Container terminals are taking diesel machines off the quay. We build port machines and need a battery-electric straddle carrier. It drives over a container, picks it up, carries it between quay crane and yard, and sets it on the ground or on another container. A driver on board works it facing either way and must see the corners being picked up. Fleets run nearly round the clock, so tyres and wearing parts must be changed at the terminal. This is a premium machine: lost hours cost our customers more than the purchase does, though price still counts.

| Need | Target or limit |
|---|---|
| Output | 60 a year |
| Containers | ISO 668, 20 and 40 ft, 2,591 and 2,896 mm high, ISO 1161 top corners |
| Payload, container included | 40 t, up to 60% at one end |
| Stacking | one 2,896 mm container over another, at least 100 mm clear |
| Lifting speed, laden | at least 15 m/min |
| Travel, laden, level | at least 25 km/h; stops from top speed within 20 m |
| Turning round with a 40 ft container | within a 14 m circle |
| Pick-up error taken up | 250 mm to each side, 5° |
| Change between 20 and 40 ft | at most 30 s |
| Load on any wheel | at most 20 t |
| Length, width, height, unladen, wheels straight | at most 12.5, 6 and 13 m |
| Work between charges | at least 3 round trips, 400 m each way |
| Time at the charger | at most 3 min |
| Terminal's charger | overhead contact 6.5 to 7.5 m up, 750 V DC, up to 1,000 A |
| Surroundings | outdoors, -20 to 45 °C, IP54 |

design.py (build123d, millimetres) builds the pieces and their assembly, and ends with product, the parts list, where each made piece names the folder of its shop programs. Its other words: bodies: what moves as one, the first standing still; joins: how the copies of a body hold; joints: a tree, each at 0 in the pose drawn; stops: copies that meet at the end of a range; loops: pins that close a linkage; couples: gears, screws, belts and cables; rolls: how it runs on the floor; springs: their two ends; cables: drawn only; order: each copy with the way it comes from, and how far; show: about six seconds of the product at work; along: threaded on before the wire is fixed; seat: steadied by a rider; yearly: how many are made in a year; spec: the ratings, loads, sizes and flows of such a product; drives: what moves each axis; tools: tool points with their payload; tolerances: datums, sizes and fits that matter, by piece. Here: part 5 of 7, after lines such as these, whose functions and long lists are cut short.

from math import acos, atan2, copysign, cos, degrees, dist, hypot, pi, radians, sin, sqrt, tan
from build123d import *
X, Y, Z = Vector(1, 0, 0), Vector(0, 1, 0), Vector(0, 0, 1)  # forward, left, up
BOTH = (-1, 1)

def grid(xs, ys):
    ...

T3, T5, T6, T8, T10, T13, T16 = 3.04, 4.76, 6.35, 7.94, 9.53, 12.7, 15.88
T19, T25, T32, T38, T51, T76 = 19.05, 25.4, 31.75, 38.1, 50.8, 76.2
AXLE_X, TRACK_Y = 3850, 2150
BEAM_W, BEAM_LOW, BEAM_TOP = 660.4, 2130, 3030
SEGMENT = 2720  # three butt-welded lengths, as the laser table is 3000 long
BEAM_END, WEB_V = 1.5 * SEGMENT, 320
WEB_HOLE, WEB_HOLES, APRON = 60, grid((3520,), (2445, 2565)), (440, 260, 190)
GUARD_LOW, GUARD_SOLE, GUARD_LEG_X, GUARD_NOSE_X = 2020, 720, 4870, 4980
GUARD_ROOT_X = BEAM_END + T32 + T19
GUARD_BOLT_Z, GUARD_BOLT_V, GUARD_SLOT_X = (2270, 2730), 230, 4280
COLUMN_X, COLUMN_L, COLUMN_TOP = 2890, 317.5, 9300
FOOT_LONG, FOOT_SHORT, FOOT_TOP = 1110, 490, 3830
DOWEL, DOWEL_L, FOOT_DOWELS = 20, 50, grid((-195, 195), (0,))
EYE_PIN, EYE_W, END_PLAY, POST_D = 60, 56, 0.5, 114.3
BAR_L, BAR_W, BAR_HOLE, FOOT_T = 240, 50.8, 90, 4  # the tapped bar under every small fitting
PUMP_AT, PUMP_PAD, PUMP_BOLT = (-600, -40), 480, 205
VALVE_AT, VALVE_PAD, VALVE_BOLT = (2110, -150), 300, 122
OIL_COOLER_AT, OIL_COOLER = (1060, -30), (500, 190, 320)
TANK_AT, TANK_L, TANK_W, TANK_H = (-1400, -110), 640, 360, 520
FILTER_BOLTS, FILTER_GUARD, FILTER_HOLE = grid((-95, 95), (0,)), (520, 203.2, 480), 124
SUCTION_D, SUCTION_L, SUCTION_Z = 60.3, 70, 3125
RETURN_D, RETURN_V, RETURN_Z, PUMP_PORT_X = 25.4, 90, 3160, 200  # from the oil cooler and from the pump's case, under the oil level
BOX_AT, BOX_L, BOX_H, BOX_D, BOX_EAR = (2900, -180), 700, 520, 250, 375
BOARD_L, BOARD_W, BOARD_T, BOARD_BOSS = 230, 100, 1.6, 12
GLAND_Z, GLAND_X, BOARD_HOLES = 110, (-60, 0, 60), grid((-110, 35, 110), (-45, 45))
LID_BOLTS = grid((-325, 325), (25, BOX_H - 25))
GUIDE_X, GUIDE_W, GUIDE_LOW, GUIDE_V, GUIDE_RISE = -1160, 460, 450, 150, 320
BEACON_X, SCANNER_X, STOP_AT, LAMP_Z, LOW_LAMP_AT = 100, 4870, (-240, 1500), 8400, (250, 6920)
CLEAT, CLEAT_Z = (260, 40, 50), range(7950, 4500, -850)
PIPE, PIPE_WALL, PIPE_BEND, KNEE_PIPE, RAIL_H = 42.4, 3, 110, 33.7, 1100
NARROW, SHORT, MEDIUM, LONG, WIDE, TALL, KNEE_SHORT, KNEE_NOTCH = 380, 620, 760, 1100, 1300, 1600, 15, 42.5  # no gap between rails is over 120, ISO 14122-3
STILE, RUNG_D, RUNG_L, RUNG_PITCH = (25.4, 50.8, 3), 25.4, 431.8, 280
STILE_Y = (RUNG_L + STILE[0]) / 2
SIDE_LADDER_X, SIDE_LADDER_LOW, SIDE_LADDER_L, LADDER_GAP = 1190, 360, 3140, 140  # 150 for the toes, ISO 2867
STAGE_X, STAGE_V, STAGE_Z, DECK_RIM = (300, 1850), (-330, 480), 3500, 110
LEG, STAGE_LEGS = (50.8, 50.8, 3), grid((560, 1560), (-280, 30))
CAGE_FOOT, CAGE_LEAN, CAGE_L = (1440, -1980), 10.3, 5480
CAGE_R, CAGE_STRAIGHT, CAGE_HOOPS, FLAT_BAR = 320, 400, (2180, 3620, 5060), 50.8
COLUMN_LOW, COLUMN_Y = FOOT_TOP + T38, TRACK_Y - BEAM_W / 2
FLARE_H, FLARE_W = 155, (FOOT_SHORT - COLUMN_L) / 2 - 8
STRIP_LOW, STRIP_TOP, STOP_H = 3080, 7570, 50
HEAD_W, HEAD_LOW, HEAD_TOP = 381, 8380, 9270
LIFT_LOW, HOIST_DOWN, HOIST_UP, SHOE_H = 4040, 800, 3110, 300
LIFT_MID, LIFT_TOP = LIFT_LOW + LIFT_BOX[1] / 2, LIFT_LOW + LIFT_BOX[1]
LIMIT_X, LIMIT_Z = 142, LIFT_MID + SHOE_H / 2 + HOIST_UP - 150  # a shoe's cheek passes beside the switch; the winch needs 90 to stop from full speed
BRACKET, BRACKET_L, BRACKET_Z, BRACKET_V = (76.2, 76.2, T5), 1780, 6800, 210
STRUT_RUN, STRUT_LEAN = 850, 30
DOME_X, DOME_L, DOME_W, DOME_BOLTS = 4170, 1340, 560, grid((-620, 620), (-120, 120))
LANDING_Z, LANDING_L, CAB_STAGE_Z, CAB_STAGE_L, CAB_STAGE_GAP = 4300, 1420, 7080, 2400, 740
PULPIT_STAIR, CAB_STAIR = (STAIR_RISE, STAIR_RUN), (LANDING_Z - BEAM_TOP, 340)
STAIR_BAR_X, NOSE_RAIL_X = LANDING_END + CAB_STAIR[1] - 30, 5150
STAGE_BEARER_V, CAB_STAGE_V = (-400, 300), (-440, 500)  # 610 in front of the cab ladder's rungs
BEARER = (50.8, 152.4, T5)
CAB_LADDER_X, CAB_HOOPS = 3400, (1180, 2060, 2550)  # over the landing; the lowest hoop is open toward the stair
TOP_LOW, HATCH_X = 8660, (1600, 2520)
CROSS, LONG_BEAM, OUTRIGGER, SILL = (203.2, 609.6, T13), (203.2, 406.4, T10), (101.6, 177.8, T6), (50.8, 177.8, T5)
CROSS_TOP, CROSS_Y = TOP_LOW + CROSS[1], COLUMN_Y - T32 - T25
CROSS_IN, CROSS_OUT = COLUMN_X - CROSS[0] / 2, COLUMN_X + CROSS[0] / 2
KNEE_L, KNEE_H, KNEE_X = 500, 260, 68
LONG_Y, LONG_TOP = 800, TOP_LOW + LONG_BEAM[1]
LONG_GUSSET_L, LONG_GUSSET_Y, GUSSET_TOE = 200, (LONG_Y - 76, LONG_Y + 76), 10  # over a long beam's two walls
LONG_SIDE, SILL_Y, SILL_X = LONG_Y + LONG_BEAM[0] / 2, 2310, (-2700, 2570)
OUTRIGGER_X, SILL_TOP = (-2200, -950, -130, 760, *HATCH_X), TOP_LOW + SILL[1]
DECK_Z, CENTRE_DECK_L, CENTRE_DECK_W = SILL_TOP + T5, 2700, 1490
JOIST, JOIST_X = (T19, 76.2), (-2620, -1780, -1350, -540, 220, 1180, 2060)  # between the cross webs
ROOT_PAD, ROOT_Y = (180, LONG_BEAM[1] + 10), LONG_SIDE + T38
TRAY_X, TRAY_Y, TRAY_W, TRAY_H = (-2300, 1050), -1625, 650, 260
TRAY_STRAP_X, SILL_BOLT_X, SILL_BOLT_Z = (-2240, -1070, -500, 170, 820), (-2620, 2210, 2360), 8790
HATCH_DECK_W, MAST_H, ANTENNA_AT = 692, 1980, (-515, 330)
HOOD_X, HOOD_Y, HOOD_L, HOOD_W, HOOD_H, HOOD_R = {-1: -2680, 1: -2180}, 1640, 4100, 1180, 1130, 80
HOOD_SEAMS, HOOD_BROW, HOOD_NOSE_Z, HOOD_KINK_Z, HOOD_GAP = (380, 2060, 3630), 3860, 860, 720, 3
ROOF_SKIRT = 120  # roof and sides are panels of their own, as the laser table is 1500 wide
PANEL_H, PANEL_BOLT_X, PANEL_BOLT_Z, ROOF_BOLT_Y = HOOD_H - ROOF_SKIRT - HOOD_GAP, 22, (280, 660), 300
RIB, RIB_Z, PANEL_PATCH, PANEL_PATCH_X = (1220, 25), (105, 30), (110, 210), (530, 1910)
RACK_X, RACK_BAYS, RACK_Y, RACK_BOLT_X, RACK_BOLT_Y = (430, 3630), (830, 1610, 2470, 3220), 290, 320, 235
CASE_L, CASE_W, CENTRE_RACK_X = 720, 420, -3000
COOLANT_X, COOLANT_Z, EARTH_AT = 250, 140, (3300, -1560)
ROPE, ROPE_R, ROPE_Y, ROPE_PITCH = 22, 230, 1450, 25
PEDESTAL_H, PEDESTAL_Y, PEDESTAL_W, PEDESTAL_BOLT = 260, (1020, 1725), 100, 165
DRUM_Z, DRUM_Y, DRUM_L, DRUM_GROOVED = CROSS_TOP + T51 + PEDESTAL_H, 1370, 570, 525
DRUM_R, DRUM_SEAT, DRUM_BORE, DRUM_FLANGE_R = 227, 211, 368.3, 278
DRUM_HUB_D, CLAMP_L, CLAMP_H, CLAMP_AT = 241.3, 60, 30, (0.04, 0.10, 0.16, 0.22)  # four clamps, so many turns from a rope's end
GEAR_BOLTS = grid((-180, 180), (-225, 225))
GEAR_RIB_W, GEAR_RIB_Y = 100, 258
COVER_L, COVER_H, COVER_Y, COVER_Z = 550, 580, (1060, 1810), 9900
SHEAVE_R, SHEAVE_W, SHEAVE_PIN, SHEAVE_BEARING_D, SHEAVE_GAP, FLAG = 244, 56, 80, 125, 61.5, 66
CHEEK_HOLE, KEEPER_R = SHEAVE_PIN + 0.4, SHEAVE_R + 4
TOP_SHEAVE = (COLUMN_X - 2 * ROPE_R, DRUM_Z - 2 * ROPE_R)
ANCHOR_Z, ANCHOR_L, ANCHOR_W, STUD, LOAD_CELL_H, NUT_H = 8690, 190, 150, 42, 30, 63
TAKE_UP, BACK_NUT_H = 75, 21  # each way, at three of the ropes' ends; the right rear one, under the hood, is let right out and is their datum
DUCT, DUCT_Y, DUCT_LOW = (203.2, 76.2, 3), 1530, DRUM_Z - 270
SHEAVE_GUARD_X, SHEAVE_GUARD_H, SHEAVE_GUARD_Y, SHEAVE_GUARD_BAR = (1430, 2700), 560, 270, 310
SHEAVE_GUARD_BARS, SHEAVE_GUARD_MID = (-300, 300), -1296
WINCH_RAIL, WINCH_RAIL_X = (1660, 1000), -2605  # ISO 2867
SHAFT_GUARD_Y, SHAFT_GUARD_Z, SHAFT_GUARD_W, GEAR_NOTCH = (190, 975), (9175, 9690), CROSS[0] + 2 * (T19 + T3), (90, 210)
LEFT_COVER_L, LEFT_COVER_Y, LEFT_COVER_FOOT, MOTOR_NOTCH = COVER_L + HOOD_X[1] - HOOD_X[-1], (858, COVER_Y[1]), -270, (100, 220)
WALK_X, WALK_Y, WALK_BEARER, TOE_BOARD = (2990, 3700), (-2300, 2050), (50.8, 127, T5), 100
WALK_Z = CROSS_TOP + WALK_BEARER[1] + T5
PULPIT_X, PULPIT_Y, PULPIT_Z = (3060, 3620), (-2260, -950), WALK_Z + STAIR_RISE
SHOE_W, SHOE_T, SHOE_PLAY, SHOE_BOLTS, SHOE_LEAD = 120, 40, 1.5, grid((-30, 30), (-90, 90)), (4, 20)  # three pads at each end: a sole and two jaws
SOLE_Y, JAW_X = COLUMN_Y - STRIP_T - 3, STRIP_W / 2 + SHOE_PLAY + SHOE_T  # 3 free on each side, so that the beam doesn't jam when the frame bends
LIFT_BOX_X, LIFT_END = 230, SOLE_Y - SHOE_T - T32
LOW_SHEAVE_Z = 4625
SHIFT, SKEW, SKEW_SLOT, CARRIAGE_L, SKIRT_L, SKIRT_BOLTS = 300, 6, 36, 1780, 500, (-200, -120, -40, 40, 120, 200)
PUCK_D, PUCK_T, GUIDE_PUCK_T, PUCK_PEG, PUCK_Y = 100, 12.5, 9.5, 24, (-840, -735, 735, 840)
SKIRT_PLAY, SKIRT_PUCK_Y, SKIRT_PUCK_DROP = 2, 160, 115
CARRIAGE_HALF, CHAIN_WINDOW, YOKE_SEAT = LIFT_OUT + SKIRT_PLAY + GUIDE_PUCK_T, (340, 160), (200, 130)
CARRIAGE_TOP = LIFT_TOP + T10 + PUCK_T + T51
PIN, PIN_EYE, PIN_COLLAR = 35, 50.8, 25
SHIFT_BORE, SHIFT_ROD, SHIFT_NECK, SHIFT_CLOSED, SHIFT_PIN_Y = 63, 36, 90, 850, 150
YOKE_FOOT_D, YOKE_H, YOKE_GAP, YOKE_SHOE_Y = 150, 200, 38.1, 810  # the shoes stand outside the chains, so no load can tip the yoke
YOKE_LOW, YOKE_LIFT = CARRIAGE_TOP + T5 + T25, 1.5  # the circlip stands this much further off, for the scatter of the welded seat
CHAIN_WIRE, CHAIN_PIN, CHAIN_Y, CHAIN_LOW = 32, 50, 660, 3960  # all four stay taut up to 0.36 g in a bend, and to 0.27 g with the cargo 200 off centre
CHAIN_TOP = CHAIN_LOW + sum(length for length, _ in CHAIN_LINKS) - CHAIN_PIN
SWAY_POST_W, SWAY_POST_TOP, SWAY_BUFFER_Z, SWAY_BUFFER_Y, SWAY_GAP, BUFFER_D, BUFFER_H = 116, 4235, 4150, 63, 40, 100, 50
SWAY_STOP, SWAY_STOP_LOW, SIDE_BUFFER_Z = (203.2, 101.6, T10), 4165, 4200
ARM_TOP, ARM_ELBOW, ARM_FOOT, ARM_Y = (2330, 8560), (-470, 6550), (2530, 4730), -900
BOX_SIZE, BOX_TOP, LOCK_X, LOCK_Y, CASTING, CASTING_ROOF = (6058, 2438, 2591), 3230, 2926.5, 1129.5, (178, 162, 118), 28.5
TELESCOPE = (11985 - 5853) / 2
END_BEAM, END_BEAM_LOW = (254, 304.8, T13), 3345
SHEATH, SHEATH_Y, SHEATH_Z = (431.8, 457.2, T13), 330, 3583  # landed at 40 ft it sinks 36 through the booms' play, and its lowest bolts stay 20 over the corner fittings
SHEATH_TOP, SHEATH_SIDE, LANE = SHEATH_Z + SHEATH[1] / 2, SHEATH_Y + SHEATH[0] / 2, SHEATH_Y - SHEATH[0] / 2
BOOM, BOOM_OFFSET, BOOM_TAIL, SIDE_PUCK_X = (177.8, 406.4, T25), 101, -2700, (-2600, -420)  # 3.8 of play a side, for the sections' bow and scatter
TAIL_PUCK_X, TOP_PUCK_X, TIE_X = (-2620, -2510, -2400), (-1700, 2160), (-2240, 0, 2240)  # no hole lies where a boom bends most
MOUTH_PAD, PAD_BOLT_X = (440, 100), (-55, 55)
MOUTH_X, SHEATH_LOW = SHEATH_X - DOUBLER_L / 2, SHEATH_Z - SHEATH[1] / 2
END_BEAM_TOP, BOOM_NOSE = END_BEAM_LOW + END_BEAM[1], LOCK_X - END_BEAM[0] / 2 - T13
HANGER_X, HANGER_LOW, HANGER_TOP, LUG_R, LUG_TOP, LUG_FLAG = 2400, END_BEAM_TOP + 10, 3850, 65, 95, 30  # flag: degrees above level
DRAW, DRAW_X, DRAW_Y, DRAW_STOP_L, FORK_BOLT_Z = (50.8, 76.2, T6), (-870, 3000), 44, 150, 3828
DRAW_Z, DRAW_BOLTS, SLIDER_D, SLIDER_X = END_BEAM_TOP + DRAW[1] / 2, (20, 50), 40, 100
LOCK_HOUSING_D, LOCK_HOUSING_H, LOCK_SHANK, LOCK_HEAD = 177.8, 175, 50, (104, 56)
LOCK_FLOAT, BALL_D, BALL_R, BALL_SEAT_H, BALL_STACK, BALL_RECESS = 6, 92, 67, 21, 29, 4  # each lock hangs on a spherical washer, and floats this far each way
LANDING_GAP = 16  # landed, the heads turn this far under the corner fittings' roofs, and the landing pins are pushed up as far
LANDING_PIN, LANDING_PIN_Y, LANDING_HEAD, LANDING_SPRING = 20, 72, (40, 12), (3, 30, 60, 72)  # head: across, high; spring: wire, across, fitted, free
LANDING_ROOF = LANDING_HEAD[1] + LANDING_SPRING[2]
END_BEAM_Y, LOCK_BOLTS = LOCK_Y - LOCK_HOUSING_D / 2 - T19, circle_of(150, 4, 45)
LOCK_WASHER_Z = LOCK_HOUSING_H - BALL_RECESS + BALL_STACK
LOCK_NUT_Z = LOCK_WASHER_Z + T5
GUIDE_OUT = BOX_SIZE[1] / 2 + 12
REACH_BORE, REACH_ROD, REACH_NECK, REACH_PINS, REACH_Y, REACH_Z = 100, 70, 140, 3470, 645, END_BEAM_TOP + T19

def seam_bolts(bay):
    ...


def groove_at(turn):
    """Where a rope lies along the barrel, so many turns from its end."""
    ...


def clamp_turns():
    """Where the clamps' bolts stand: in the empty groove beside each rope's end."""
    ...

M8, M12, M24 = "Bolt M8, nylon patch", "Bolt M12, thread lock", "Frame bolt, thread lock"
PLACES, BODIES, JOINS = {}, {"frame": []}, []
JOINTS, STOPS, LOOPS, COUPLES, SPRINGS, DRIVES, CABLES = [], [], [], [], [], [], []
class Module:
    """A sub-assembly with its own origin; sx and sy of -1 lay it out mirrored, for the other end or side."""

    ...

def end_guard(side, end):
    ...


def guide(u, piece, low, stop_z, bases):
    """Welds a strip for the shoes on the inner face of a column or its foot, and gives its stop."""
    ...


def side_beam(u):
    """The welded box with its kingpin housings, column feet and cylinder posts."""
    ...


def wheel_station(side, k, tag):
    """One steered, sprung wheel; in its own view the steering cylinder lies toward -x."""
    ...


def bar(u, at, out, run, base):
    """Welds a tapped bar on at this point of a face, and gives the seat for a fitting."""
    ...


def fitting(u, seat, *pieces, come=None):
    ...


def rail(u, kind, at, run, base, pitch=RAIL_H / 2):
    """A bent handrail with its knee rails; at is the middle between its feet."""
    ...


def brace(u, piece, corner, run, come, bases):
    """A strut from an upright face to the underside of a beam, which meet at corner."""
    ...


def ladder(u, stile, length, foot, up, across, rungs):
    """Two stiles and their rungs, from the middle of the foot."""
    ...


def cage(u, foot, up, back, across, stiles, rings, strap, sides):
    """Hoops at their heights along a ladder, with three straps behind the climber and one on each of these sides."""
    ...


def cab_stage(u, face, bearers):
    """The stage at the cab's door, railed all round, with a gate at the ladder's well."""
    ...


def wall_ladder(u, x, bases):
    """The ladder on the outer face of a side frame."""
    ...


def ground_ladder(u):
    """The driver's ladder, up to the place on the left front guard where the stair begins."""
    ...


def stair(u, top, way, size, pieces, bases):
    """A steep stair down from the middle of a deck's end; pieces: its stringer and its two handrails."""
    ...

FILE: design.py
def node_box(u, at, up, front, base):
    """Welds two bars on, and gives the box with its board as a sub-assembly, and the bolts' places."""
    run = up.cross(front) * u.sx * u.sy
    for s in BOTH:
        bar(u, Vector(at) + run * s * BOX_EAR, up, front, base)
    origin, box = Vector(at) + up * T19, u.part(f"{u.name} node")
    place = Plane(u.point(origin), u.way(up).cross(u.way(front)), u.way(up)).location
    box.put("Node box", place)
    seat = origin - front * (BOX_D / 2 - 2 - BOARD_BOSS) + up * BOX_H / 2
    box.put("Node board", box.along(seat, front, run), front, 300)
    box.bolts("Board screw", [seat + front * BOARD_T + run * a + up * b for a, b in BOARD_HOLES], front, travel=300)
    box.put("Node box lid", place, front, 100)
    box.bolts(M8, [origin + front * (BOX_D / 2 + 3) + run * a + up * b for a, b in LID_BOLTS], front, travel=40)
    return box, [origin + up * FOOT_T + run * a + front * b for a, b in grid((-BOX_EAR, BOX_EAR), (-BAR_HOLE, BAR_HOLE))]

def on_pad(u, piece, at, bolt):
    name = u.put(piece, u.along(at), Z, 1300)
    u.bolts(M12, [Vector(at) + Vector(x, y, T13) for x, y in grid((-bolt, bolt), (-bolt, bolt))], travel=60)
    return name


def column(side, end):
    """A column with its flared base, guide strip and head pad; the front ones carry the charging contact and the way to the cab."""
    u = side.part(f"{side.name} {'front' if end > 0 else 'rear'} column", (end * COLUMN_X, 0, 0), sx=end)
    right, face, inner = side.origin.Y < 0, COLUMN_L / 2, BEAM_W / 2
    base = u.put("Column base", u.flat((0, 0, FOOT_TOP + T38 / 2)))
    tube = u.put("Column", u.along((0, 0, COLUMN_LOW)), weld=base)
    cap = u.put("Column cap", u.flat((0, 0, COLUMN_TOP - T10 / 2)), weld=tube)
    u.put("Lifting eye", u.flat((0, 0, COLUMN_TOP), Y, Z), weld=cap)
    for s in BOTH:
        gussets = u.put_all("Flare gusset", [u.flat((s * face, v * (inner - T13 / 2), COLUMN_LOW), X * s, Z) for v in BOTH], X * s, 300, weld=base)
        low, high = Vector(s * (face + FLARE_W), 0, COLUMN_LOW), Vector(s * face, 0, COLUMN_LOW + FLARE_H)
        up = (high - low).normalized()
        u.put("Flare plate", u.flat((low + high) / 2 + Vector(s * up.Z, 0, abs(up.X)) * T6 / 2, up, Y), X * s, 300, weld=gussets)
    u.hoist_stops = side.low_stops[end], guide(u, "Guide strip", FOOT_TOP, LIFT_MID + SHOE_H / 2 + HOIST_UP + STOP_H / 2, [tube, base])
    u.pad = u.put("Head pad", u.flat((0, inner + T32 / 2, HEAD_LOW), X, Z), Y, 300, weld=tube)
    seats = [(bar(u, (-face, -200, LAMP_Z), -X, Z, tube), "Work lamp")]
    if not right:
        seats.append((bar(u, (-LIMIT_X, inner, LIMIT_Z), Y, Z, tube), "Limit switch"))
    if right:
        u.put_all("Cable cleat", [u.flat((end * face, 110 + 20 * end, z), Y, X * end) for z in CLEAT_Z if end < 0 or z > BRACKET_Z], X * end, 100, weld=tube)
    if right and end < 0:
        seats.append((bar(u, (BEACON_X, -120, COLUMN_TOP), Z, Y, cap), "Beacon"))
        seats.append((bar(u, (-face, *LOW_LAMP_AT), -X, Z, tube), "Work lamp"))
    if right and end > 0:
        root = u.put("Contact pad", u.flat((face + T10 / 2, 0, BRACKET_Z), Y, Z), X, 300, weld=tube)
        beams = u.put_all("Contact beam", [u.along((face + T10, s * BRACKET_V, BRACKET_Z), X) for s in BOTH], X, weld=root)
        for s, beam in zip(BOTH, beams):
            brace(u, "Contact strut", (face, s * BRACKET_V, BRACKET_Z - BRACKET[1] / 2), STRUT_RUN, Y * s, [tube, beam])
        shelf = Vector(DOME_X - COLUMN_X, 0, BRACKET_Z + BRACKET[1] / 2 + T19)
        u.put("Contact shelf", u.flat(shelf - Z * T19 / 2), weld=beams)
        u.put("Charging dome", u.along(shelf), Z, 500)
        u.bolts(M12, [shelf + Vector(x, y, T13) for x, y in DOME_BOLTS], travel=60)
    if not right and end > 0:
        landing = u.put("Landing", u.flat((face + LANDING_L / 2, 0, LANDING_Z), Y, Z), X, weld=tube)
        cross = u.put("Landing end", u.flat((face + LANDING_L - T10 / 2, 0, LANDING_Z), Y, Z), X, 100, weld=landing)
        stringers = stair(u, (face + LANDING_L, 0, LANDING_Z), X, CAB_STAIR, ("Cab stair stringer", "Cab stair rail", "Nose rail"), [landing, cross])
        u.put("Stair foot", u.flat((STAIR_BAR_X - COLUMN_X, 0, BEAM_TOP + T19 + T5 / 2)), -Z, 100, weld=stringers)
        rail(u, "Wide", (face + LANDING_L - WIDE / 2 - 40, 60 - inner, LANDING_Z), X, landing)
        rail(u, "Short", (face + LANDING_L - SHORT / 2 - 80, inner - 60, LANDING_Z), X, landing)
        (outer, near), level = STAGE_BEARER_V, CAB_STAGE_Z - T5 - BEARER[1] / 2
        root = u.put("Stage root", u.flat((face + T25 / 2, (outer + near) / 2, level), Y, Z), X, 300, weld=tube)
        bearers = u.put_all("Stage bearer", [u.along((face + T25, v, level), X) for v in STAGE_BEARER_V], X, weld=root)
        steps = u.part(f"{u.name} ladder")
        foot = Vector(CAB_LADDER_X - COLUMN_X, near - (BEARER[0] + STILE[1]) / 2, LANDING_Z)
        stiles = ladder(steps, "Side stile", SIDE_LADDER_L, foot, Z, X, range(1, 11))
        JOINS.extend([stile, base, "weld"] for stile, base in grid(stiles, (landing, bearers[1])))
        u.fit(steps, Z, 3300)
        cage(u, foot, Z, Y, -X, stiles, zip(CAB_HOOPS, ("Open cage hoop", "Cage hoop", "Cage hoop")), "Cab cage strap", [1])
        cab_stage(u, face, bearers)
    for seat, piece in seats:
        fitting(u, seat, piece)
    side.put_all("Dowel", [u.along((x, v, FOOT_TOP - T25)) for x, v in FOOT_DOWELS], Z, 100, press=side.feet[end])
    side.fit(u, Z, 1200)
    for s in BOTH:
        for v in (-255, -85, 85, 255):
            side.bolts(M24, [(end * COLUMN_X + s * 195, v, FOOT_TOP - T25)], -Z, [-Z * 380, Y * (40 - v), X * s * 330, -Y * 600])
    return u


def cage_ladder(side, foot_seat):
    u, a = side.part("cage ladder"), radians(CAGE_LEAN)
    up, back = Vector(sin(a), 0, cos(a)), Vector(cos(a), 0, -sin(a))
    foot = Vector(CAGE_FOOT[0], CAGE_FOOT[1] + TRACK_Y, STAGE_Z + 10)
    stiles = ladder(u, "Cage stile", CAGE_L, foot, up, Y, range(1, 20))
    u.put_all("Ladder lug", [u.flat(foot_seat[0] + Z * T5 / 2), u.flat((HATCH_X[1], foot.Y, TOP_LOW - T19 - T5 / 2))], X, 400, weld=stiles)
    cage(u, foot, up, back, Y, stiles, grid(CAGE_HOOPS, ["Cage hoop"]), "Cage strap", BOTH)
    side.fit(u, Z)
    side.bolts(M8, [foot_seat[0] + Vector(0, s * BAR_HOLE, T5) for s in BOTH], travel=40)


def side_frame(s):
    hand = "left" if s > 0 else "right"
    u = Module(f"{hand} side", origin=(0, s * TRACK_Y, 0), sy=-s)
    side_beam(u)
    u.put("Pump pad", u.flat((*PUMP_AT, BEAM_TOP + T25 / 2)), weld=u.deck[1])
    u.put("Valve pad", u.flat((*VALVE_AT, BEAM_TOP + T25 / 2)), weld=u.deck[2])
    u.put("Valve pad", u.flat((*OIL_COOLER_AT, BEAM_TOP + T25 / 2)), weld=u.deck[1])
    tank = Vector(*TANK_AT, BEAM_TOP)
    shell = u.put("Tank shell", u.flat(tank, X, Z), weld=u.deck[:2])
    for e in BOTH:
        u.put("Tank wall", u.flat(tank + Y * e * (TANK_W / 2 - 2 * T6), X, Z), Y * e, 60, weld=[shell, *u.deck[:2]])
    u.put("Suction stub", u.along((tank.X + TANK_L / 2 - 2 * T6, tank.Y, SUCTION_Z), X), X, 100, weld=shell)
    u.put_all("Return stub", [u.along((tank.X + TANK_L / 2 - 2 * T6, tank.Y + k * RETURN_V, RETURN_Z), X) for k in BOTH], X, 100, weld=shell)
    u.put("Filter seat", u.flat(tank + Z * (TANK_H + T13 / 2)), weld=shell)
    u.put("Filter guard", u.flat(tank + Z * TANK_H, X, Z), weld=shell)
    frames = u.put_all("Guide frame", [u.flat((GUIDE_X, e * GUIDE_V, GUIDE_LOW), X, Z) for e in BOTH], -Z, weld=u.floor[:2])
    for k in range(4):
        run = Vector((-1) ** k * GUIDE_W, 0, GUIDE_RISE)
        u.put("Guide brace", u.flat((GUIDE_X, -GUIDE_V - (PIPE + T8) / 2, GUIDE_LOW + 330 + (GUIDE_RISE + 60) * k), run, Y.cross(run)), -Y, 300, weld=frames[0])
    rise = sqrt(GUIDE_W**2 + GUIDE_RISE**2 - (2 * GUIDE_V) ** 2)
    for e, k in grid(BOTH, BOTH):
        run = Vector(0, -2 * k * GUIDE_V, rise)
        u.put("Guide brace", u.flat((GUIDE_X + e * (GUIDE_W + PIPE + T8) / 2, 0, GUIDE_LOW + 1100 + k * (rise + 60) / 2), run, X.cross(run)), X * e, 300, weld=frames)
    u.put("Guide fin", u.flat((GUIDE_X, GUIDE_V + (PIPE + T10) / 2, GUIDE_LOW + 130), X, Z), Y, 300, weld=frames[1])
    box, box_bolts = node_box(u, (*BOX_AT, BEAM_LOW), -Z, -Y, u.floor[2])
    if s < 0:
        legs = [u.put("Stage leg", u.along((x, v, BEAM_TOP)), weld=u.deck[round(x / SEGMENT) + 1]) for x, v in STAGE_LEGS]
        stage = u.part("side stage")
        top = stage.put("Side stage", stage.flat((sum(STAGE_X) / 2, sum(STAGE_V) / 2, STAGE_Z), Y, Z), weld=legs)
        for x in (SIDE_LADDER_X - STILE_Y - 90 - NARROW / 2, STAGE_X[1] - 30 - NARROW / 2):
            rail(stage, "Narrow", (x, STAGE_V[0] + 40, STAGE_Z), X, top)
        rail(stage, "Short", (STAGE_X[0] + 30, 20, STAGE_Z), Y, top)
        rail(stage, "Wide", (STAGE_X[0] + 140 + WIDE / 2, STAGE_V[1] - 40, STAGE_Z), X, top)
        rail(stage, "Short", (STAGE_X[1] - 30, 90, STAGE_Z), Y, top)
        foot_seat = bar(stage, (CAGE_FOOT[0] + 160, CAGE_FOOT[1] + TRACK_Y, STAGE_Z), Z, Y, top)
        u.fit(stage, Z)
        u.put("Stage brace", u.flat((STAGE_X[0] + 10, STAGE_LEGS[0][1] + (LEG[1] + T8) / 2, BEAM_TOP), X, Z), -X, 900, weld=[top, legs[0], u.deck[1]])
        wall_ladder(u, SIDE_LADDER_X, (u.webs[1][0], u.webs[2][0]))
    cooler = Vector(*OIL_COOLER_AT, BEAM_TOP + T25)
    for e in BOTH:
        u.put_all("Web plug", [u.along((e * x, WEB_V, z), -Y) for x, z in WEB_HOLES], Y, 50, press=u.webs[e + 1][1])
    u.put("Oil cooler", u.along(cooler), Y, 1300)
    for x, v in grid((-VALVE_BOLT, VALVE_BOLT), (-VALVE_BOLT, VALVE_BOLT)):
        u.bolts(M12, [cooler + Vector(x, v, T13)], come=[Z * 60, Vector(x / 2, 8 * v, 0)])
    for k, place in ((-1, "rear"), (0, "middle"), (1, "front")):
        wheel_station(u, k, f"{hand} {place}")
    u.columns = {e: column(u, e) for e in BOTH}
    for e in BOTH:
        guard = end_guard(u, e)
        seats = [(bar(guard, (GUARD_LEG_X, *STOP_AT), -X, Z, guard.back), "Emergency stop box", "Emergency stop button")]
        if e > 0 and s < 0:
            seats.append((bar(guard, (SCANNER_X, 0, BEAM_TOP), Z, X, guard.lid), "Position scanner"))
        if e > 0 and s > 0:
            ground_ladder(guard)
            bar(guard, (STAIR_BAR_X, 0, BEAM_TOP), Z, Y, guard.lid)
        for seat in seats:
            fitting(guard, *seat)
        u.fit(guard, X * e)
        for v in BOTH:
            u.bolts(M24, [(e * GUARD_ROOT_X, v * GUARD_BOLT_V, z) for z in GUARD_BOLT_Z], X * e, [X * e * 150, Y * v * 200])
    if s > 0:
        u.bolts(M8, [(STAIR_BAR_X, v * BAR_HOLE, BEAM_TOP + T19 + T5) for v in BOTH], travel=40)
    on_pad(u, "Steering pump", (*PUMP_AT, BEAM_TOP + T25), PUMP_BOLT)
    on_pad(u, "Steering valve block", (*VALVE_AT, BEAM_TOP + T25), VALVE_BOLT)
    u.put("Return filter", u.along(tank + Z * (TANK_H + T13), Z, X * u.sy), [Z * 125, Y * 800])
    u.bolts(M8, [tank + Vector(x, y, TANK_H + T13 + FOOT_T) for x, y in FILTER_BOLTS], travel=40)
    u.fit(box, -Y, 500)
    u.bolts(M8, box_bolts, -Z, travel=40)
    if s < 0:
        cage_ladder(u, foot_seat)
    return u


SHEAVES = {}  # degrees for each millimetre of hoist


def pinned(u, piece, face, out, run, body=None):
    """Pushes a pin in from this face, and screws its flag down."""
    w = u.part(f"{piece} {len(PLACES.get(piece, []))}".lower(), body=body)
    pin = w.put(piece, w.along(face, -out))
    w.put("Pin flag", w.flat(face + out * T6 / 2, run, out.cross(run)), out, 50, weld=pin)
    u.fit(w, out, 100)
    u.bolts(M8, [face + out * T6 + run * FLAG], out, travel=40, body=body)
    return pin


def sheave(u, name, at, come, ratio):
    """A sheave on its bearing and pin, between two cheeks that are there."""
    at, wheel = Vector(at), u.part(name, body=name)
    rim = wheel.put("Sheave", wheel.along(at, Y))
    wheel.step([wheel.copy("Sheave bearing outer", wheel.along(at, Y), press=rim), wheel.copy("Sheave bearing inner", wheel.along(at, Y), u.body)], Y, 100)
    u.fit(wheel, come, 700)
    inward = Y * (-1 if at.Y > 0 else 1)
    pinned(u, "Sheave pin", at + inward * (SHEAVE_GAP / 2 + T10), inward, X)
    u.joint(name, "hinge", u.body, name, at, Y)
    SHEAVES[name] = ratio * degrees(1 / ROPE_R)


def rack(u, origin, base):
    """Welds two rails down, and gives the seats for four units."""
    u.put_all("Rack rail", [u.along(Vector(origin) + Y * s * RACK_BOLT_Y) for s in BOTH], weld=base)
    return [Vector(origin) + Vector(x, 0, T25) for x in RACK_BAYS]


def equip(u, seats, side, *units):
    """Bolts units on a rack, with their sockets away from this side."""
    for seat, unit in zip(seats, units):
        u.put(unit, u.along(seat, Z, X * side))
    u.bolts(M12, [seat + Vector(x, y, T13) for seat in seats for x, y in grid((-RACK_BOLT_X, RACK_BOLT_X), (-RACK_BOLT_Y, RACK_BOLT_Y))], travel=60)


def hood_frame(top, s, bases):
    """The welded part of a hood, on its deck."""
    u = top.view((HOOD_X[s], s * HOOD_Y, DECK_Z))
    middle = s * ((ROOT_Y + SILL_Y) / 2 - HOOD_Y)
    decks = [u.put("Hood deck", u.flat((k * HOOD_L / 4, middle, -T5 / 2), X, Y * s), weld=bases[k]) for k in (1, 3)]
    u.seats = rack(u, (0, s * RACK_Y, 0), decks)
    u.earth = bar(u, (EARTH_AT[0], EARTH_AT[1] + HOOD_Y, 0), Z, X, decks[1])[0] - X * BAR_HOLE if s < 0 else None
    hoops = [u.put("Hood hoop", u.flat((x, 0, 0), Y, Z), weld=decks[x > HOOD_L / 2]) for x in HOOD_SEAMS]
    u.back = u.put("Hood back", u.flat((T3 / 2, 0, 0), Y * s, Z), weld=decks[0])
    grille = u.put("Hood grille", u.flat((0, 0, 0), X, Z), weld=decks[1])
    u.put("Rope duct", u.along((0, s * (DUCT_Y - HOOD_Y), DUCT_LOW + DUCT[1] / 2 - DECK_Z), X, Y), -X, HOOD_L + 500, weld=[u.back, grille])
    for e in BOTH:
        y = e * (HOOD_W - T3) / 2
        u.put("Rear panel", u.flat(((HOOD_SEAMS[0] - HOOD_GAP) / 2, y, PANEL_H / 2), X, Z), weld=[decks[0], u.back, hoops[0]])
        u.put("Nose panel", u.flat((0, y, 0), X, Z), weld=[decks[1], grille, hoops[2]])
    u.put("Rear roof", u.flat(((HOOD_SEAMS[0] - HOOD_GAP) / 2, 0, HOOD_H - ROOF_SKIRT), Y, Z), weld=[u.back, hoops[0]])
    return u


def hood_covers(u):
    for bay, (name, end) in enumerate((("Middle", HOOD_SEAMS[1]), ("Front", HOOD_BROW))):
        for e in BOTH:
            w, y = u.part(f"{name} panel {len(PLACES.get(f'{name} panel', [])) + 1}".lower()), e * (HOOD_W + T3) / 2
            panel = w.put(f"{name} panel", w.flat((0, e * (HOOD_W - T3) / 2, 0), X, Z))
            w.put("Panel rib", w.flat((sum(HOOD_SEAMS[bay:bay + 2]) / 2, y, RIB_Z[bay]), X, Z), Y * e, 50, weld=panel)
            if not bay:
                w.put_all("Panel patch", [w.flat((x, y, RIB_Z[bay] + 10), X, Z) for x in PANEL_PATCH_X], Y * e, 50, weld=panel)
            u.fit(w, [Y * e * 20, Z * 1500])
            u.bolts(M8, [(x, e * HOOD_W / 2, z) for x, z in grid(seam_bolts(bay), PANEL_BOLT_Z)], Y * e, travel=40)
        u.put(f"{name} roof", u.flat(((HOOD_SEAMS[bay] + end) / 2, 0, HOOD_H - ROOF_SKIRT), Y, Z))
        u.bolts(M8, [(x, y, HOOD_H) for x, y in grid(seam_bolts(bay), (-ROOF_BOLT_Y, ROOF_BOLT_Y))], travel=40)


def spoke(angle):
    """The way out from a drum's or a sheave's axis, turning from ahead to below."""
    return Vector(cos(radians(angle)), 0, -sin(radians(angle)))


def let_out(e, s):
    """How far a rope terminal's shoulder stands under its anchor plate."""
    return BACK_NUT_H + TAKE_UP * (2 if e < 0 and s < 0 else 1)


def winch(top):
    # The shrink disc, the bearings' sleeves and the locking rings are drawn tight by their own screws
    u = top.part("winch", (-COLUMN_X, 0, DRUM_Z), body="winch")
    shaft = u.put("Line shaft", u.along((0, 0, 0), Y))
    upright = lambda y: u.flat((0, y, 0), X, Z)
    drive = u.step([u.copy("Hoist geared motor", upright(0), "frame"), u.copy("Hoist output", upright(0), press=shaft)], Y)
    for s in BOTH:
        def pedestal(y):
            u.step([u.copy("Drum pedestal", upright(s * y), "frame"), u.copy("Drum bearing sleeve", upright(s * y), press=shaft)], Y * s)
        pedestal(PEDESTAL_Y[0])
        drum = u.part(f"{'left' if s > 0 else 'right'} drum", (0, s * DRUM_Y, 0))
        barrel = drum.put("Left drum barrel" if s > 0 else "Drum barrel", drum.along((0, 0, 0), Y))
        hubs = {}
        for e in BOTH:
            drum.put("Drum flange", drum.along((0, e * (DRUM_GROOVED + T13) / 2, 0), Y, Z), Y * e, 200, weld=barrel)
            disc = drum.put("Drum disc", drum.along((0, e * (DRUM_L - T13) / 2, 0), Y), Y * e, 200, weld=barrel)
            hubs[e] = drum.put("Drum hub", drum.along((0, e * DRUM_L / 2, 0), -Y * e), Y * e, 200, weld=disc)
        for e, hub in hubs.items():
            drum.put("Locking ring", drum.along((0, e * DRUM_L / 2, 0), -Y * e), Y * e, 200, press=[hub, shaft])
        for turn in clamp_turns():
            out, centre = spoke(360 * turn), -Y * s * groove_at(turn)
            square = -Y * s - spoke(360 * turn + 90) * ROPE_PITCH / (2 * pi * ROPE_R)  # to the groove
            drum.put("Rope clamp", drum.along(centre, square, out), out, 100)
            drum.put("Clamp bolt, thread lock", drum.along(centre + out * (DRUM_R + CLAMP_H), out, Y), out, 100)
        u.fit(drum, Y * s)
        pedestal(PEDESTAL_Y[1])
    top.fit(u, [Z * 20, -X * 1500])
    foot = CROSS_TOP + T51 + T25
    top.bolts(M24, [(x - COLUMN_X, y, foot) for x, y in GEAR_BOLTS], travel=70)
    top.bolts(M24, [(e * PEDESTAL_BOLT - COLUMN_X, s * y, foot) for e, s in grid(BOTH, BOTH) for y in PEDESTAL_Y], travel=70)
    top.joint("winch", "hinge", "frame", "winch", u.origin, Y)
    COUPLES.append({"follows": "winch", "drive": "hoist", "ratio": degrees(2 / ROPE_R), "cable": True})
    DRIVES.append({"joint": "hoist", "by": drive, "rated": 590000, "peak": 900000, "speed": 300, "brake": True})


DRUM_COVERS = {s: Vector(HOOD_X[s], s * sum(span) / 2, COVER_Z) for s, span in zip(BOTH, (COVER_Y, LEFT_COVER_Y))}


def winch_guards(u):
    sheets = {-1: ("Drum cover", [("Drum cover cheek", T3 / 2 - COVER_Y[1])]),
              1: ("Left drum cover", [("Left cover wall", LEFT_COVER_Y[0] + T3 / 2), ("Left cover cheek", LEFT_COVER_Y[1] - T3 / 2)])}
    for s, (piece, cheeks) in sheets.items():
        foot, at = Vector(-COLUMN_X, s * sum(SHAFT_GUARD_Y) / 2, SHAFT_GUARD_Z[0]), DRUM_COVERS[s]
        u.put("Shaft guard", u.flat(foot, X * s, Z))
        for k in BOTH:
            u.bolts(M8, [foot + Vector(k * SHAFT_GUARD_W / 2, j * BAR_HOLE, BAR_W / 2) for j in BOTH], X * k, travel=40)
        lid = u.part(piece.lower(), at)
        sheet = lid.put(piece, lid.flat((0, 0, 0), X, Z))
        for cheek, y in cheeks:
            lid.put(cheek, lid.flat((0, y - at.Y, 0), X, Z), Y * (y - at.Y), 100, weld=sheet)
        u.fit(lid, Z)
        u.bolts(M8, [at + Vector(-BAR_W / 2, k * BAR_HOLE, T3) for k in BOTH], travel=40)
    u.bolts(M8, [(HOOD_X[1] + LEFT_COVER_FOOT + k * BAR_HOLE, LEFT_COVER_Y[0], LONG_TOP + BAR_W / 2) for k in BOTH], -Y, travel=40)


def walkway(top, cross):
    bearers = top.put_all("Walkway bearer", [top.along((CROSS_IN, y, CROSS_TOP + WALK_BEARER[1] / 2), X) for y in (-1700, -900, 30, 900, 1650)], weld=cross)
    u, quarter = top.part("walkway"), (WALK_Y[1] - WALK_Y[0]) / 4
    near = u.put("Walkway", u.flat((sum(WALK_X) / 2, WALK_Y[0] + quarter, WALK_Z), X, Z), weld=bearers[:2])
    far = u.put("Walkway", u.flat((sum(WALK_X) / 2, WALK_Y[1] - quarter, WALK_Z), X, Z), weld=[near, *bearers[2:]])
    back, front, middle = PULPIT_X[0] + 45, PULPIT_X[1] - 45, sum(PULPIT_X) / 2
    posts = grid((back, (2 * back + front) / 3, (back + 2 * front) / 3, front), [PULPIT_Y[0] + 30]) + grid([front], (-1910, -1600, -1290)) + grid((back, front), [PULPIT_Y[1] - 30])
    legs = u.put_all("Pulpit leg", [u.along((x, y, WALK_Z)) for x, y in posts], weld=near)
    pulpit = u.put("Pulpit deck", u.flat((middle, sum(PULPIT_Y) / 2, PULPIT_Z), X, Z), weld=legs)
    stair(u, (middle, PULPIT_Y[1], PULPIT_Z), Y, PULPIT_STAIR, ("Stair stringer", "Stair rail", "Stair rail"), [pulpit, near])
    rail(u, "Narrow", (middle, PULPIT_Y[0] + 30, PULPIT_Z), X, pulpit)
    for x in (back, front):
        rail(u, "Long", (x, sum(PULPIT_Y) / 2 + 30, PULPIT_Z), Y, pulpit)
    rail(u, "Short", (WALK_X[1] - 40, -560, WALK_Z), Y, near)
    for x in (WALK_X[0] + 40, WALK_X[1] - 40):
        rail(u, "Long", (x, 480, WALK_Z), Y, far)
        rail(u, "Short", (x, 1560, WALK_Z), Y, far)
    rail(u, "Short", (sum(WALK_X) / 2, WALK_Y[1] - 40, WALK_Z), X, far)
    top.fit(u, Z)

def top_frame():
    u = Module("top frame")
    level = lambda section: TOP_LOW + section[1] / 2
    crosses = dict(zip(BOTH, u.put_all("Cross beam", [u.along((e * COLUMN_X, -CROSS_Y, level(CROSS)), Y) for e in BOTH])))
    longs = dict(zip(BOTH, u.put_all("Long beam", [u.along((-CROSS_IN, s * LONG_Y, level(LONG_BEAM)), X) for s in BOTH], weld=list(crosses.values()))))
    for e, s in grid(BOTH, BOTH):
        w = u.view(sx=e, sy=s)
        end = w.put("Cross end plate", w.flat((COLUMN_X, CROSS_Y + T25 / 2, HEAD_LOW), X, Z), Y, 300, weld=crosses[e])
        webs = w.put_all("Knee web", [w.flat((COLUMN_X + k * KNEE_X, CROSS_Y, TOP_LOW), -Y, Z) for k in BOTH], -Z, 400, weld=[end, crosses[e]])
        run = Vector(0, -KNEE_L, KNEE_H).normalized()
        w.put("Knee flange", w.flat(Vector(COLUMN_X, CROSS_Y - KNEE_L / 2, TOP_LOW - KNEE_H / 2) + X.cross(run) * T13 / 2, run, X), -Z, 400, weld=webs)
        w.put_all("Long beam gusset", [w.flat((CROSS_IN, y, TOP_LOW), -X, Z) for y in LONG_GUSSET_Y], Z, 300, weld=[longs[s], crosses[e]])
        w = u.view((e * COLUMN_X + CROSS[0] / 2, s * ROPE_Y, ANCHOR_Z))
        shelf = w.put("Anchor plate", w.flat((0, 0, T38 / 2)), X, 300, weld=crosses[e])
        w.put_all("Anchor gusset", [w.flat((0, k * (ANCHOR_W - T13) / 2, T38), X, Z) for k in BOTH], X, 300, weld=[shelf, crosses[e]])
    bed = u.put("Gearbox pad", u.flat((-COLUMN_X, 0, CROSS_TOP + T51 / 2)), weld=crosses[-1])
    for k in BOTH:
        u.put_all("Gearbox rib", [u.flat((k * CROSS[0] / 2 - COLUMN_X, s * GEAR_RIB_Y, TOP_LOW), X * k, Z) for s in BOTH], X * k, 300, weld=[bed, crosses[-1]])
    joists = u.put_all("Deck joist", [u.along((x, LONG_BEAM[0] / 2 - LONG_Y, LONG_TOP - JOIST[1] / 2), Y) for x in JOIST_X], weld=list(longs.values()))
    joists = joists + u.put_all("Cross web", [u.flat((x, 0, level(LONG_BEAM) + LONG_BEAM[2]), Y, Z) for x in OUTRIGGER_X], weld=list(longs.values()))
    decks = [u.put("Centre deck", u.flat((e * CENTRE_DECK_L / 2, 0, LONG_TOP + T5 / 2), X * e, -Y), [Z * 50, -X * e * 100, Z * 1500],
                   weld=[*longs.values(), *(joist for joist, x in zip(joists, JOIST_X + OUTRIGGER_X) if e * x >= 0)]) for e in BOTH]
    rail(u, "Short", ((HOOD_X[1] + HOOD_L + CENTRE_DECK_L) / 2, LONG_Y, LONG_TOP), X, longs[1])
    seats = rack(u, (CENTRE_RACK_X, 0, LONG_TOP + T5), decks)
    fittings = [(bar(u, (*ANTENNA_AT, LONG_TOP + T5), Z, X, decks[0]), "Antenna")]
    hoods = {}
    for s in BOTH:
        roots = u.put_all("Outrigger pad", [u.flat((x, s * (ROOT_Y - T38 / 2), level(LONG_BEAM) - 8), X, Z) for x in OUTRIGGER_X], Y * s, weld=longs[s])
        arms = [u.put("Outrigger", u.along((x, s * ROOT_Y, level(OUTRIGGER)), Y * s), Y * s, weld=root) for x, root in zip(OUTRIGGER_X, roots)]
        sill = u.put("Sill", u.along((SILL_X[0], s * (SILL_Y + SILL[0] / 2), level(SILL)), X), Y * s, weld=arms)
        u.put_all("Sill tab", [u.flat((x, s * (SILL_Y - T13 / 2), SILL_BOLT_Z), -Z, X) for x in SILL_BOLT_X], -Z, 400, weld=sill)
        hoods[s] = hood_frame(u, s, {1: arms[:2], 3: arms[2:4]})
        if s > 0:
            continue
        quarter = (TRAY_X[1] - TRAY_X[0]) / 4
        for x, above in ((TRAY_X[0] + quarter, arms[:2]), (TRAY_X[1] - quarter, arms[2:4])):
            tray = u.put("Cable tray", u.flat((x, TRAY_Y, TOP_LOW), Y, -Z), -Z, weld=above)
            u.put_all("Tray strap", [u.flat((at, TRAY_Y - (TRAY_W + T3) / 2, TOP_LOW - TRAY_H / 2), Z, X) for at in TRAY_STRAP_X if abs(at - x) < quarter], -Y, 100, weld=tray)
        middle, outer = sum(HATCH_X) / 2, -SILL_Y - SILL[0] / 2
        hatch = u.put("Hatch deck", u.flat((middle, -ROOT_Y - HATCH_DECK_W / 2, SILL_TOP + T5 / 2)), [Z * 20, -Y * 1600], weld=arms[4:])
        guard_at = Vector(sum(SHEAVE_GUARD_X) / 2, SHEAVE_GUARD_MID, DECK_Z)
        guard_seats = [bar(u, guard_at + Vector(x, k * SHEAVE_GUARD_BAR, 0), Z, X, hatch)[0] for x, k in grid(SHEAVE_GUARD_BARS, BOTH)]
        coaming = u.put("Hatch coaming", u.along((HATCH_X[0] + OUTRIGGER[0] / 2, outer, SILL_TOP + BEARER[1] / 2), X), weld=sill)
        rail(u, "Tall", (middle - 60, outer, SILL_TOP + BEARER[1]), X, coaming)
        for x, arm, pitch in zip(HATCH_X, arms[4:], (RAIL_H / 2, RAIL_H / 4)):  # the front one has rungs, and carries the ladder on past the landing
            rail(u, "Tall", (x, CAGE_FOOT[1], SILL_TOP), Y, arm, pitch)
        mast = u.put("Camera mast", u.along((HATCH_X[0], outer, SILL_TOP)), weld=sill)
        fittings.append((bar(u, (HATCH_X[0], outer, SILL_TOP + MAST_H), Z, X, mast), "Camera"))
        bar(u, (HATCH_X[1], CAGE_FOOT[1], TOP_LOW), -Z, Y, arms[5])
    for s in BOTH:
        cheeks = u.put_all("Top sheave cheek", [u.flat((TOP_SHEAVE[0], s * ROPE_Y + k * (SHEAVE_GAP + T10) / 2, TOP_SHEAVE[1]), X, Z) for k in BOTH], weld=crosses[1])
        u.put("Rope keeper", u.flat((TOP_SHEAVE[0] + KEEPER_R + T10 / 2, s * ROPE_Y, TOP_SHEAVE[1]), Z, Y), weld=cheeks)
    u.put_all("Pedestal pad", [u.flat((-COLUMN_X, s * y, CROSS_TOP + T51 / 2)) for s, y in grid(BOTH, PEDESTAL_Y)], weld=crosses[-1])
    for s, at in DRUM_COVERS.items():
        u.put("Mounting bar", u.flat(at - Vector(BAR_W / 2, 0, T19 / 2), Y, X), -X, 300, weld=hoods[s].back)
        for k in BOTH:
            bar(u, (k * CROSS[0] / 2 - COLUMN_X, s * sum(SHAFT_GUARD_Y) / 2, SHAFT_GUARD_Z[0] + BAR_W / 2), X * k, Y, crosses[-1])
    u.put("Mounting bar", u.flat((HOOD_X[1] + LEFT_COVER_FOOT, LEFT_COVER_Y[0] + T3 + T19 / 2, LONG_TOP + BAR_W / 2), X, Z), weld=longs[1])
    feet = [u.put("Rail foot", u.flat((WINCH_RAIL_X, s * WINCH_RAIL[0] / 2, LONG_TOP + T10 / 2)), weld=longs[s]) for s in BOTH]
    rail(u, "Winch", (WINCH_RAIL_X, 0, LONG_TOP + T10), Y, feet)
    u.longs, u.front = longs, crosses[1]
    fittings.append((cab_beams(u), "Work lamp"))
    walkway(u, crosses[1])
    u.arm_pin = arm_lug(u, "Upper arm lug", ARM_TOP, -Y, -Z, longs[-1])
    for e, s in grid(BOTH, BOTH):
        w = u.view((e * COLUMN_X + ROPE_R, s * ROPE_Y, ANCHOR_Z))
        for piece, z in (("Load cell", T38), ("Nut M42", T38 + LOAD_CELL_H)):
            w.put(piece, w.along((0, 0, z)), [X * 150, -Z * 600])
        end = w.part(f"{'left' if s > 0 else 'right'} {'front' if e > 0 else 'rear'} rope end")
        end.put("Rope terminal", end.along((0, 0, -let_out(e, s))))
        end.put("Back nut M42", end.along((0, 0, -BACK_NUT_H)), Z, 300)
        w.fit(end, -Z, 600)
    for s in BOTH:
        u.bolts("Sill bolt, thread lock", [(x, s * (SILL_Y + SILL[0]), SILL_BOLT_Z) for x in SILL_BOLT_X], Y * s, travel=100)
    equip(hoods[-1], hoods[-1].seats, -1, "Battery pack", "Battery pack", "Battery pack", "Contactor box")
    equip(hoods[1], hoods[1].seats, 1, "Hoist inverter", "Traction inverter", "Traction inverter", "Control cabinet")
    hoods[-1].put("Earth lug", hoods[-1].along(hoods[-1].earth, Z, Y), [Z * 60, Y * 200, Z * 1500])
    hoods[-1].bolts(M8, [hoods[-1].earth + Z * FOOT_T], travel=40)
    for s in BOTH:
        hood_covers(hoods[s])
        sheave(u, f"{'left' if s > 0 else 'right'} top sheave", (TOP_SHEAVE[0], s * ROPE_Y, TOP_SHEAVE[1]), Z, -2)
    guard = u.part("sheave guard", guard_at + Z * T19)
    half = guard.put("Sheave guard", guard.flat((0, 0, 0), Y, Z))
    other = guard.put("Sheave guard", guard.flat((0, 0, 0), -Y, Z), -Y, 400, weld=half)
    rail(guard, "Narrow", (HATCH_X[1] - guard_at.X, -40, SHEAVE_GUARD_H - T19 + T5 / 2), Y, [half, other])
    u.fit(guard, Z)
    u.bolts(M8, [seat + Vector(k * BAR_HOLE, 0, T5) for seat, k in grid(guard_seats, BOTH)], travel=40)
    equip(u, seats, -1, "Cooling unit", "Cooling unit", "Brake resistor", "Low-voltage supply")
    for seat, piece in fittings:
        fitting(u, seat, piece)
    winch(u)
    winch_guards(u)
    return u


def arm_lug(u, piece, at, out, come, base):
    """A plate with the pin for one end of the folding arm."""
    face = Vector(at[0], ARM_Y, at[1]) - out * PIN_COLLAR * (out.Y < 0)
    plate = u.put(piece, u.flat(face - out * T19 / 2, X, Z), come, 600, weld=base)
    return u.put("Stub pin", u.along(face, out), out, 100, weld=plate)


def clip(u, pin, seat, way, body=None):
    """The circlip above an eye that lies on seat."""
    u.put("Pin circlip", u.along(Vector(seat) + way * (PIN_EYE + END_PLAY), way), way, 30, body=body, snap=pin)


def cylinder(u, kind, name, base, eye, pins, moved, span, come=Z):
    """Lays a cylinder over its two pins, from the seats base and eye."""
    base, eye, up = Vector(base), Vector(eye), Z * PIN_EYE / 2
    run, bodies = (eye - base).normalized(), u.ram(name, u.body, moved, base + up, eye + up, span)
    unit = u.step([u.copy(f"{kind} cylinder {piece}", u.along(at + up, Z, run), body) for piece, at, body in zip(("barrel", "rod"), (base, eye), bodies)], come, 600)
    clip(u, pins[0], base, Z)
    clip(u, pins[1], eye, Z, moved)
    return unit


def chain_pin(u, at, out, run):
    pinned(u, "Chain pin", Vector(at) + out * (YOKE_GAP / 2 + T25), out, run, "spreader")


def shoe(u, at, face, come):
    """A pad on its plate, bolted from behind."""
    across = Z.cross(face)
    name = u.put("Slide shoe", u.along(at, face, across), come, 300)
    u.bolts("Shoe bolt", [Vector(at) - face * T32 + across * a + Z * z for a, z in SHOE_BOLTS], -face, travel=80)
    return name


def lifting_beam(e):
    tag = "front" if e > 0 else "rear"
    u = Module(f"{tag} lifting beam", f"{tag} lifting beam", (e * COLUMN_X, 0, 0))
    boxes = u.put_all("Lifting box", [u.along((k * LIFT_BOX_X, -LIFT_END, LIFT_MID), Y) for k in BOTH])
    for s in BOTH:
        end = u.put("Lifting end plate", u.flat((0, s * (LIFT_END + T32 / 2), LIFT_MID), X, Z), Y * s, 300, weld=boxes)
        u.put_all("Shoe cheek", [u.flat((k * (JAW_X + T32 / 2), s * (SOLE_Y + SHOE_W / 2), LIFT_MID), Y * s, Z) for k in BOTH], Y * s, 300, weld=end)
        cheeks = u.put_all("Low sheave cheek", [u.flat((0, s * ROPE_Y + k * (SHEAVE_GAP + T10) / 2, LOW_SHEAVE_Z), X, Z) for k in BOTH], weld=boxes)
        u.put("Rope keeper", u.flat((0, s * ROPE_Y, LOW_SHEAVE_Z - KEEPER_R - T10 / 2)), weld=cheeks)
    for k, box in zip(BOTH, boxes):
        u.put("Slide strip", u.flat((k * LIFT_BOX_X, 0, LIFT_TOP + T10 / 2)), weld=box)
    anchors = [Vector(k * LIFT_BOX_X, -k * (SHIFT_PIN_Y + SHIFT_CLOSED + SHIFT), LIFT_TOP) for k in BOTH]
    posts = [u.put("Shift post", u.along(at + Z * T25), weld=u.put("Post foot", u.flat(at + Z * T25 / 2), weld=box)) for at, box in zip(anchors, boxes)]
    if e > 0:
        u.arm_pin = arm_lug(u.view(-u.origin), "Lower arm lug", ARM_FOOT, Y, -X, boxes[0])
    u.shoes = {}
    for s in BOTH:
        u.shoes[s] = shoe(u, (0, s * (LIFT_END + T32), LIFT_MID), Y * s, Y * s)
        for k in BOTH:
            shoe(u, (k * JAW_X, s * (SOLE_Y + SHOE_W / 2), LIFT_MID), -X * k, Y * s)
        sheave(u, f"{'left' if s > 0 else 'right'} {tag} sheave", (0, s * ROPE_Y, LOW_SHEAVE_Z), Z, 1)
    car = u.part(f"{tag} carriage", body=f"{tag} carriage")
    slab = car.put("Carriage", car.flat((0, 0, CARRIAGE_TOP - T51 / 2)))
    car.put("Slotted yoke seat" if e > 0 else "Yoke seat", car.flat((0, 0, CARRIAGE_TOP - T51 / 2)), Z, 100, weld=slab)
    eyes = [Vector(k * LIFT_BOX_X, -k * SHIFT_PIN_Y, CARRIAGE_TOP) for k in BOTH]
    pins = car.put_all("Stub pin", [car.along(at) for at in eyes], Z, 200, weld=slab)
    reach = LANE + BUFFER_H + SWAY_GAP + SWAY_STOP[1] / 2
    car.put_all("Sway stop", [car.along((0, s * reach, SWAY_STOP_LOW)) for s in BOTH], -Z, 400, weld=slab)
    car.put_all("Carriage rib", [car.flat((0, s * YOKE_SHOE_Y, CARRIAGE_TOP - T51), X, Z) for s in BOTH], -Z, 300, weld=slab)
    car.put_all("Wear puck", [car.along((x, y, CARRIAGE_TOP - T51), -Z) for x, y in grid((-LIFT_BOX_X, LIFT_BOX_X), PUCK_Y)], -Z, 100, press=slab)
    yoke = u.part(f"{tag} yoke", body="spreader")
    foot = yoke.put("Yoke foot", yoke.along((0, 0, YOKE_LOW - T25), -Z))
    plates = yoke.put_all("Yoke plate", [yoke.flat((k * (YOKE_GAP + T25) / 2, 0, YOKE_LOW), Y, Z) for k in BOTH], weld=foot)
    yoke.put_all("Yoke shoe", [yoke.along((0, s * YOKE_SHOE_Y, YOKE_LOW - T25), -Z) for s in BOTH], -Z, 200, weld=plates)
    yoke.put_all("Yoke washer", [yoke.along((0, s * YOKE_SHOE_Y, CARRIAGE_TOP)) for s in BOTH], -Z, 200)
    for s in BOTH:
        yoke.put("Chain", yoke.along((0, s * CHAIN_Y, CHAIN_LOW), Z, Y), -Z, 300)
        chain_pin(yoke, (0, s * CHAIN_Y, CHAIN_TOP), X, -Y * s)
    car.fit(yoke, Z, 900)
    car.put("Eye circlip", car.along((0, 0, CARRIAGE_TOP - T51 - YOKE_LIFT - END_PLAY), -Z), -Z, 30, body="spreader", snap=foot)
    u.fit(car, Z, 900)
    for k in BOTH:
        at = Vector(k * CARRIAGE_HALF, 0, CARRIAGE_TOP - T51 / 2)
        skirt = u.part(f"{tag} carriage's {'front' if k > 0 else 'rear'} skirt", body=car.body)
        sheet = skirt.put("Carriage skirt", skirt.flat(at, X * k, Z))
        skirt.put_all("Guide puck", [skirt.along(at + Vector(0, s * SKIRT_PUCK_Y, -SKIRT_PUCK_DROP), -X * k) for s in BOTH], -X * k, 100, press=sheet)
        u.fit(skirt, X * k, 300)
        u.bolts(M12, [at + Vector(k * T16, y, 0) for y in SKIRT_BOLTS], X * k, travel=60, body=car.body)
    rise = Z * (CARRIAGE_TOP + PIN_COLLAR - LIFT_TOP)
    units = [cylinder(u, "Shift", f"{tag} {hand} shift cylinder", at + rise, eye + Z * PIN_COLLAR, both, car.body, (-SHIFT, SHIFT))
             for hand, at, eye, both in zip(("left", "right"), anchors, eyes, zip(posts, pins))]
    u.joint("front hoist" if e > 0 else "hoist", "slide", "frame", u.body, (0, 0, LIFT_MID), Z, (-HOIST_DOWN, HOIST_UP))
    u.joint(f"{tag} side shift", "slide", u.body, car.body, (0, 0, CARRIAGE_TOP), Y, (-SHIFT, SHIFT))
    u.stops(f"{tag} side shift", (-SHIFT, *units[0]), (SHIFT, *units[0]))
    DRIVES.append({"joint": f"{tag} side shift", "by": units[0], "rated": 50000, "peak": 80000, "speed": 80})
    return u


def end_frame(spreader, e, tag):
    """Two booms and the end beam with its lock housings, welded as one and slid into the sheaths."""
    u, booms = spreader.part(f"{tag} end frame", sx=e, body=f"{tag} end frame"), {}
    lanes = {s: Vector(0, s * (SHEATH_Y - e * BOOM_OFFSET), SHEATH_Z) for s in BOTH}
    beam = u.put("End beam", u.along((LOCK_X, -END_BEAM_Y, END_BEAM_LOW + END_BEAM[1] / 2), Y))
    seat = u.put("Pin pad", u.flat((LOCK_X, REACH_Y * e, REACH_Z - T19 / 2)), weld=beam)
    u.beam, u.pin = beam, u.put("Stub pin", u.along((LOCK_X, REACH_Y * e, REACH_Z)), weld=seat)
    draw = u.put("Draw tube", u.along((DRAW_X[0], DRAW_Y * e, DRAW_Z), X, Y * e), weld=beam)
    stop = Vector(HANGER_X - T38 - TELESCOPE - DRAW_STOP_L / 2, DRAW_Y * e, DRAW_Z)
    u.stop = [u.put("Draw stop", u.flat(stop + Y * s * (DRAW[0] + T13) / 2, X, Z), Y * s, 100, weld=draw) for s in BOTH][0]
    for s, lane in lanes.items():
        nose = u.put("Boom cap", u.flat(lane + X * (BOOM_NOSE + T13 / 2), Y, Z), -X, 100, weld=beam)
        booms[s] = u.put("Boom", u.along(lane + X * BOOM_TAIL, X, Y * e), -X, 100, weld=nose)
        u.put("Boom gusset", u.flat((LOCK_X + END_BEAM[0] / 2, lane.Y, END_BEAM_LOW), X, Z), Z, 300, weld=[beam, nose])
        c, back = u.view((LOCK_X, s * LOCK_Y, BOX_TOP), sy=s), END_BEAM_Y + T19 - LOCK_Y
        cap = c.put("End beam cap", c.flat((0, back - T19 / 2, (END_BEAM_TOP - BOX_TOP + LANDING_GAP + 2) / 2), X, Z), Y, 300, weld=beam)
        housing = HOUSINGS[e, s] = c.put("Lock housing", c.along((0, 0, 0), Z, X * e * s), Y, 300, weld=cap)
        cheeks = c.put_all("Lock cheek", [c.flat((k * (LOCK_HOUSING_D + T13) / 2, back, 0), Y, Z) for k in BOTH], Y, 300, weld=[cap, housing])
        c.put("Corner guide", c.flat((0, GUIDE_OUT - LOCK_Y, 0), Y, Z), Y, 300, weld=cheeks)
    for s, lane in lanes.items():
        for piece, xs, way, size in (("Wear puck", TAIL_PUCK_X, Z, BOOM[1]), ("Guide puck", TOP_PUCK_X, Z, BOOM[1]),
                                     ("Guide puck", TAIL_PUCK_X[:1], -Z, BOOM[1]), ("Guide puck", SIDE_PUCK_X, -Y * e * s, BOOM[0])):
            u.put_all(piece, [u.along(lane + X * x + way * size / 2, way) for x in xs], way, 100, press=booms[s])
        u.put("Mouth pad", u.flat((MOUTH_X, lane.Y, SHEATH_LOW + SHEATH[2] + PUCK_T / 2)), -Z, 200, body=spreader.body)
    u.put("Draw slider", u.along((DRAW_X[0] + SLIDER_X, DRAW_Y * e, END_BEAM_TOP), -Z), -Z, 100, press=draw)
    spreader.fit(u, X * e, 6000)
    spreader.bolts("Pad bolt, thread lock", [(e * MOUTH_X + x, lane.Y, SHEATH_LOW - T38) for x, lane in grid(PAD_BOLT_X, lanes.values())], -Z, travel=200)
    return u


LOCKS = {f"{hand} {end} lock": (e, s) for end, e in (("rear", -1), ("front", 1)) for hand, s in (("right", -1), ("left", 1))}
LANDING_PINS, HOUSINGS = {lock: lock.replace("lock", "landing pin") for lock in LOCKS}, {}


def locks(u):
    load = u.part("load")
    load.put("Container", load.along((0, 0, BOX_TOP)), body="container")
    for name, (e, s) in LOCKS.items():
        at = (e * LOCK_X, s * LOCK_Y, BOX_TOP)
        load.put("Twistlock", load.along(at), Z, 200, body=name)
        load.steps[-1]["turn"] = {"at": list(at), "axis": list(Z), "angle": 90}
        load.put("Lock guide block", load.along(at, Z, X), Z, 400, body=f"{name.split()[1]} end frame")
    u.fit(load, -Z, 400)
    for name, (e, s) in LOCKS.items():
        c = u.view((e * LOCK_X, s * LOCK_Y, BOX_TOP), body=f"{name.split()[1]} end frame")
        top, feeler = Vector(0, 0, LOCK_HOUSING_H), LANDING_PINS[name]
        for piece in ("Lock seat", "Spherical washer"):
            c.put(piece, c.along(top - Z * BALL_RECESS), Z, 200)
        c.put("Lock washer", c.along((0, 0, LOCK_WASHER_Z)), Z, 200)
        c.put("Nut M42", c.along((0, 0, LOCK_NUT_Z)), Z, 200, body=name)
        spot = top + Y * s * LANDING_PIN_Y
        pin = c.put("Landing pin", c.along(spot), Z, 300, body=feeler)
        spring = c.put("Landing spring", c.along(spot + Z * LANDING_HEAD[1]), Z, 200)
        unit = c.step([c.copy("Lock actuator", c.along(top, Z, X * s)), c.copy("Lock actuator rotor", c.along(top, Z, X * s), name)], Z, 300)
        c.bolts(M12, [(x, y, LOCK_HOUSING_H + T19) for x, y in LOCK_BOLTS], travel=200)
        c.joint(feeler, "slide", c.body, feeler, spot - Z * LOCK_HOUSING_H / 2, Z, (0, LANDING_GAP + 2))
        c.stops(feeler, (0, pin, HOUSINGS[e, s]), (LANDING_GAP + 2, pin, unit[0]))
        SPRINGS.append({"copy": spring, "from": [feeler, list(c.point(spot + Z * LANDING_HEAD[1]))], "to": [c.body, list(c.point(spot + Z * LANDING_ROOF))]})
        c.joint(name, "hinge", c.body, name, (0, 0, LOCK_WASHER_Z), Z, (0, 90), after={feeler: LANDING_GAP})
        DRIVES.append({"joint": name, "by": unit, "rated": 150, "peak": 150, "speed": 75})
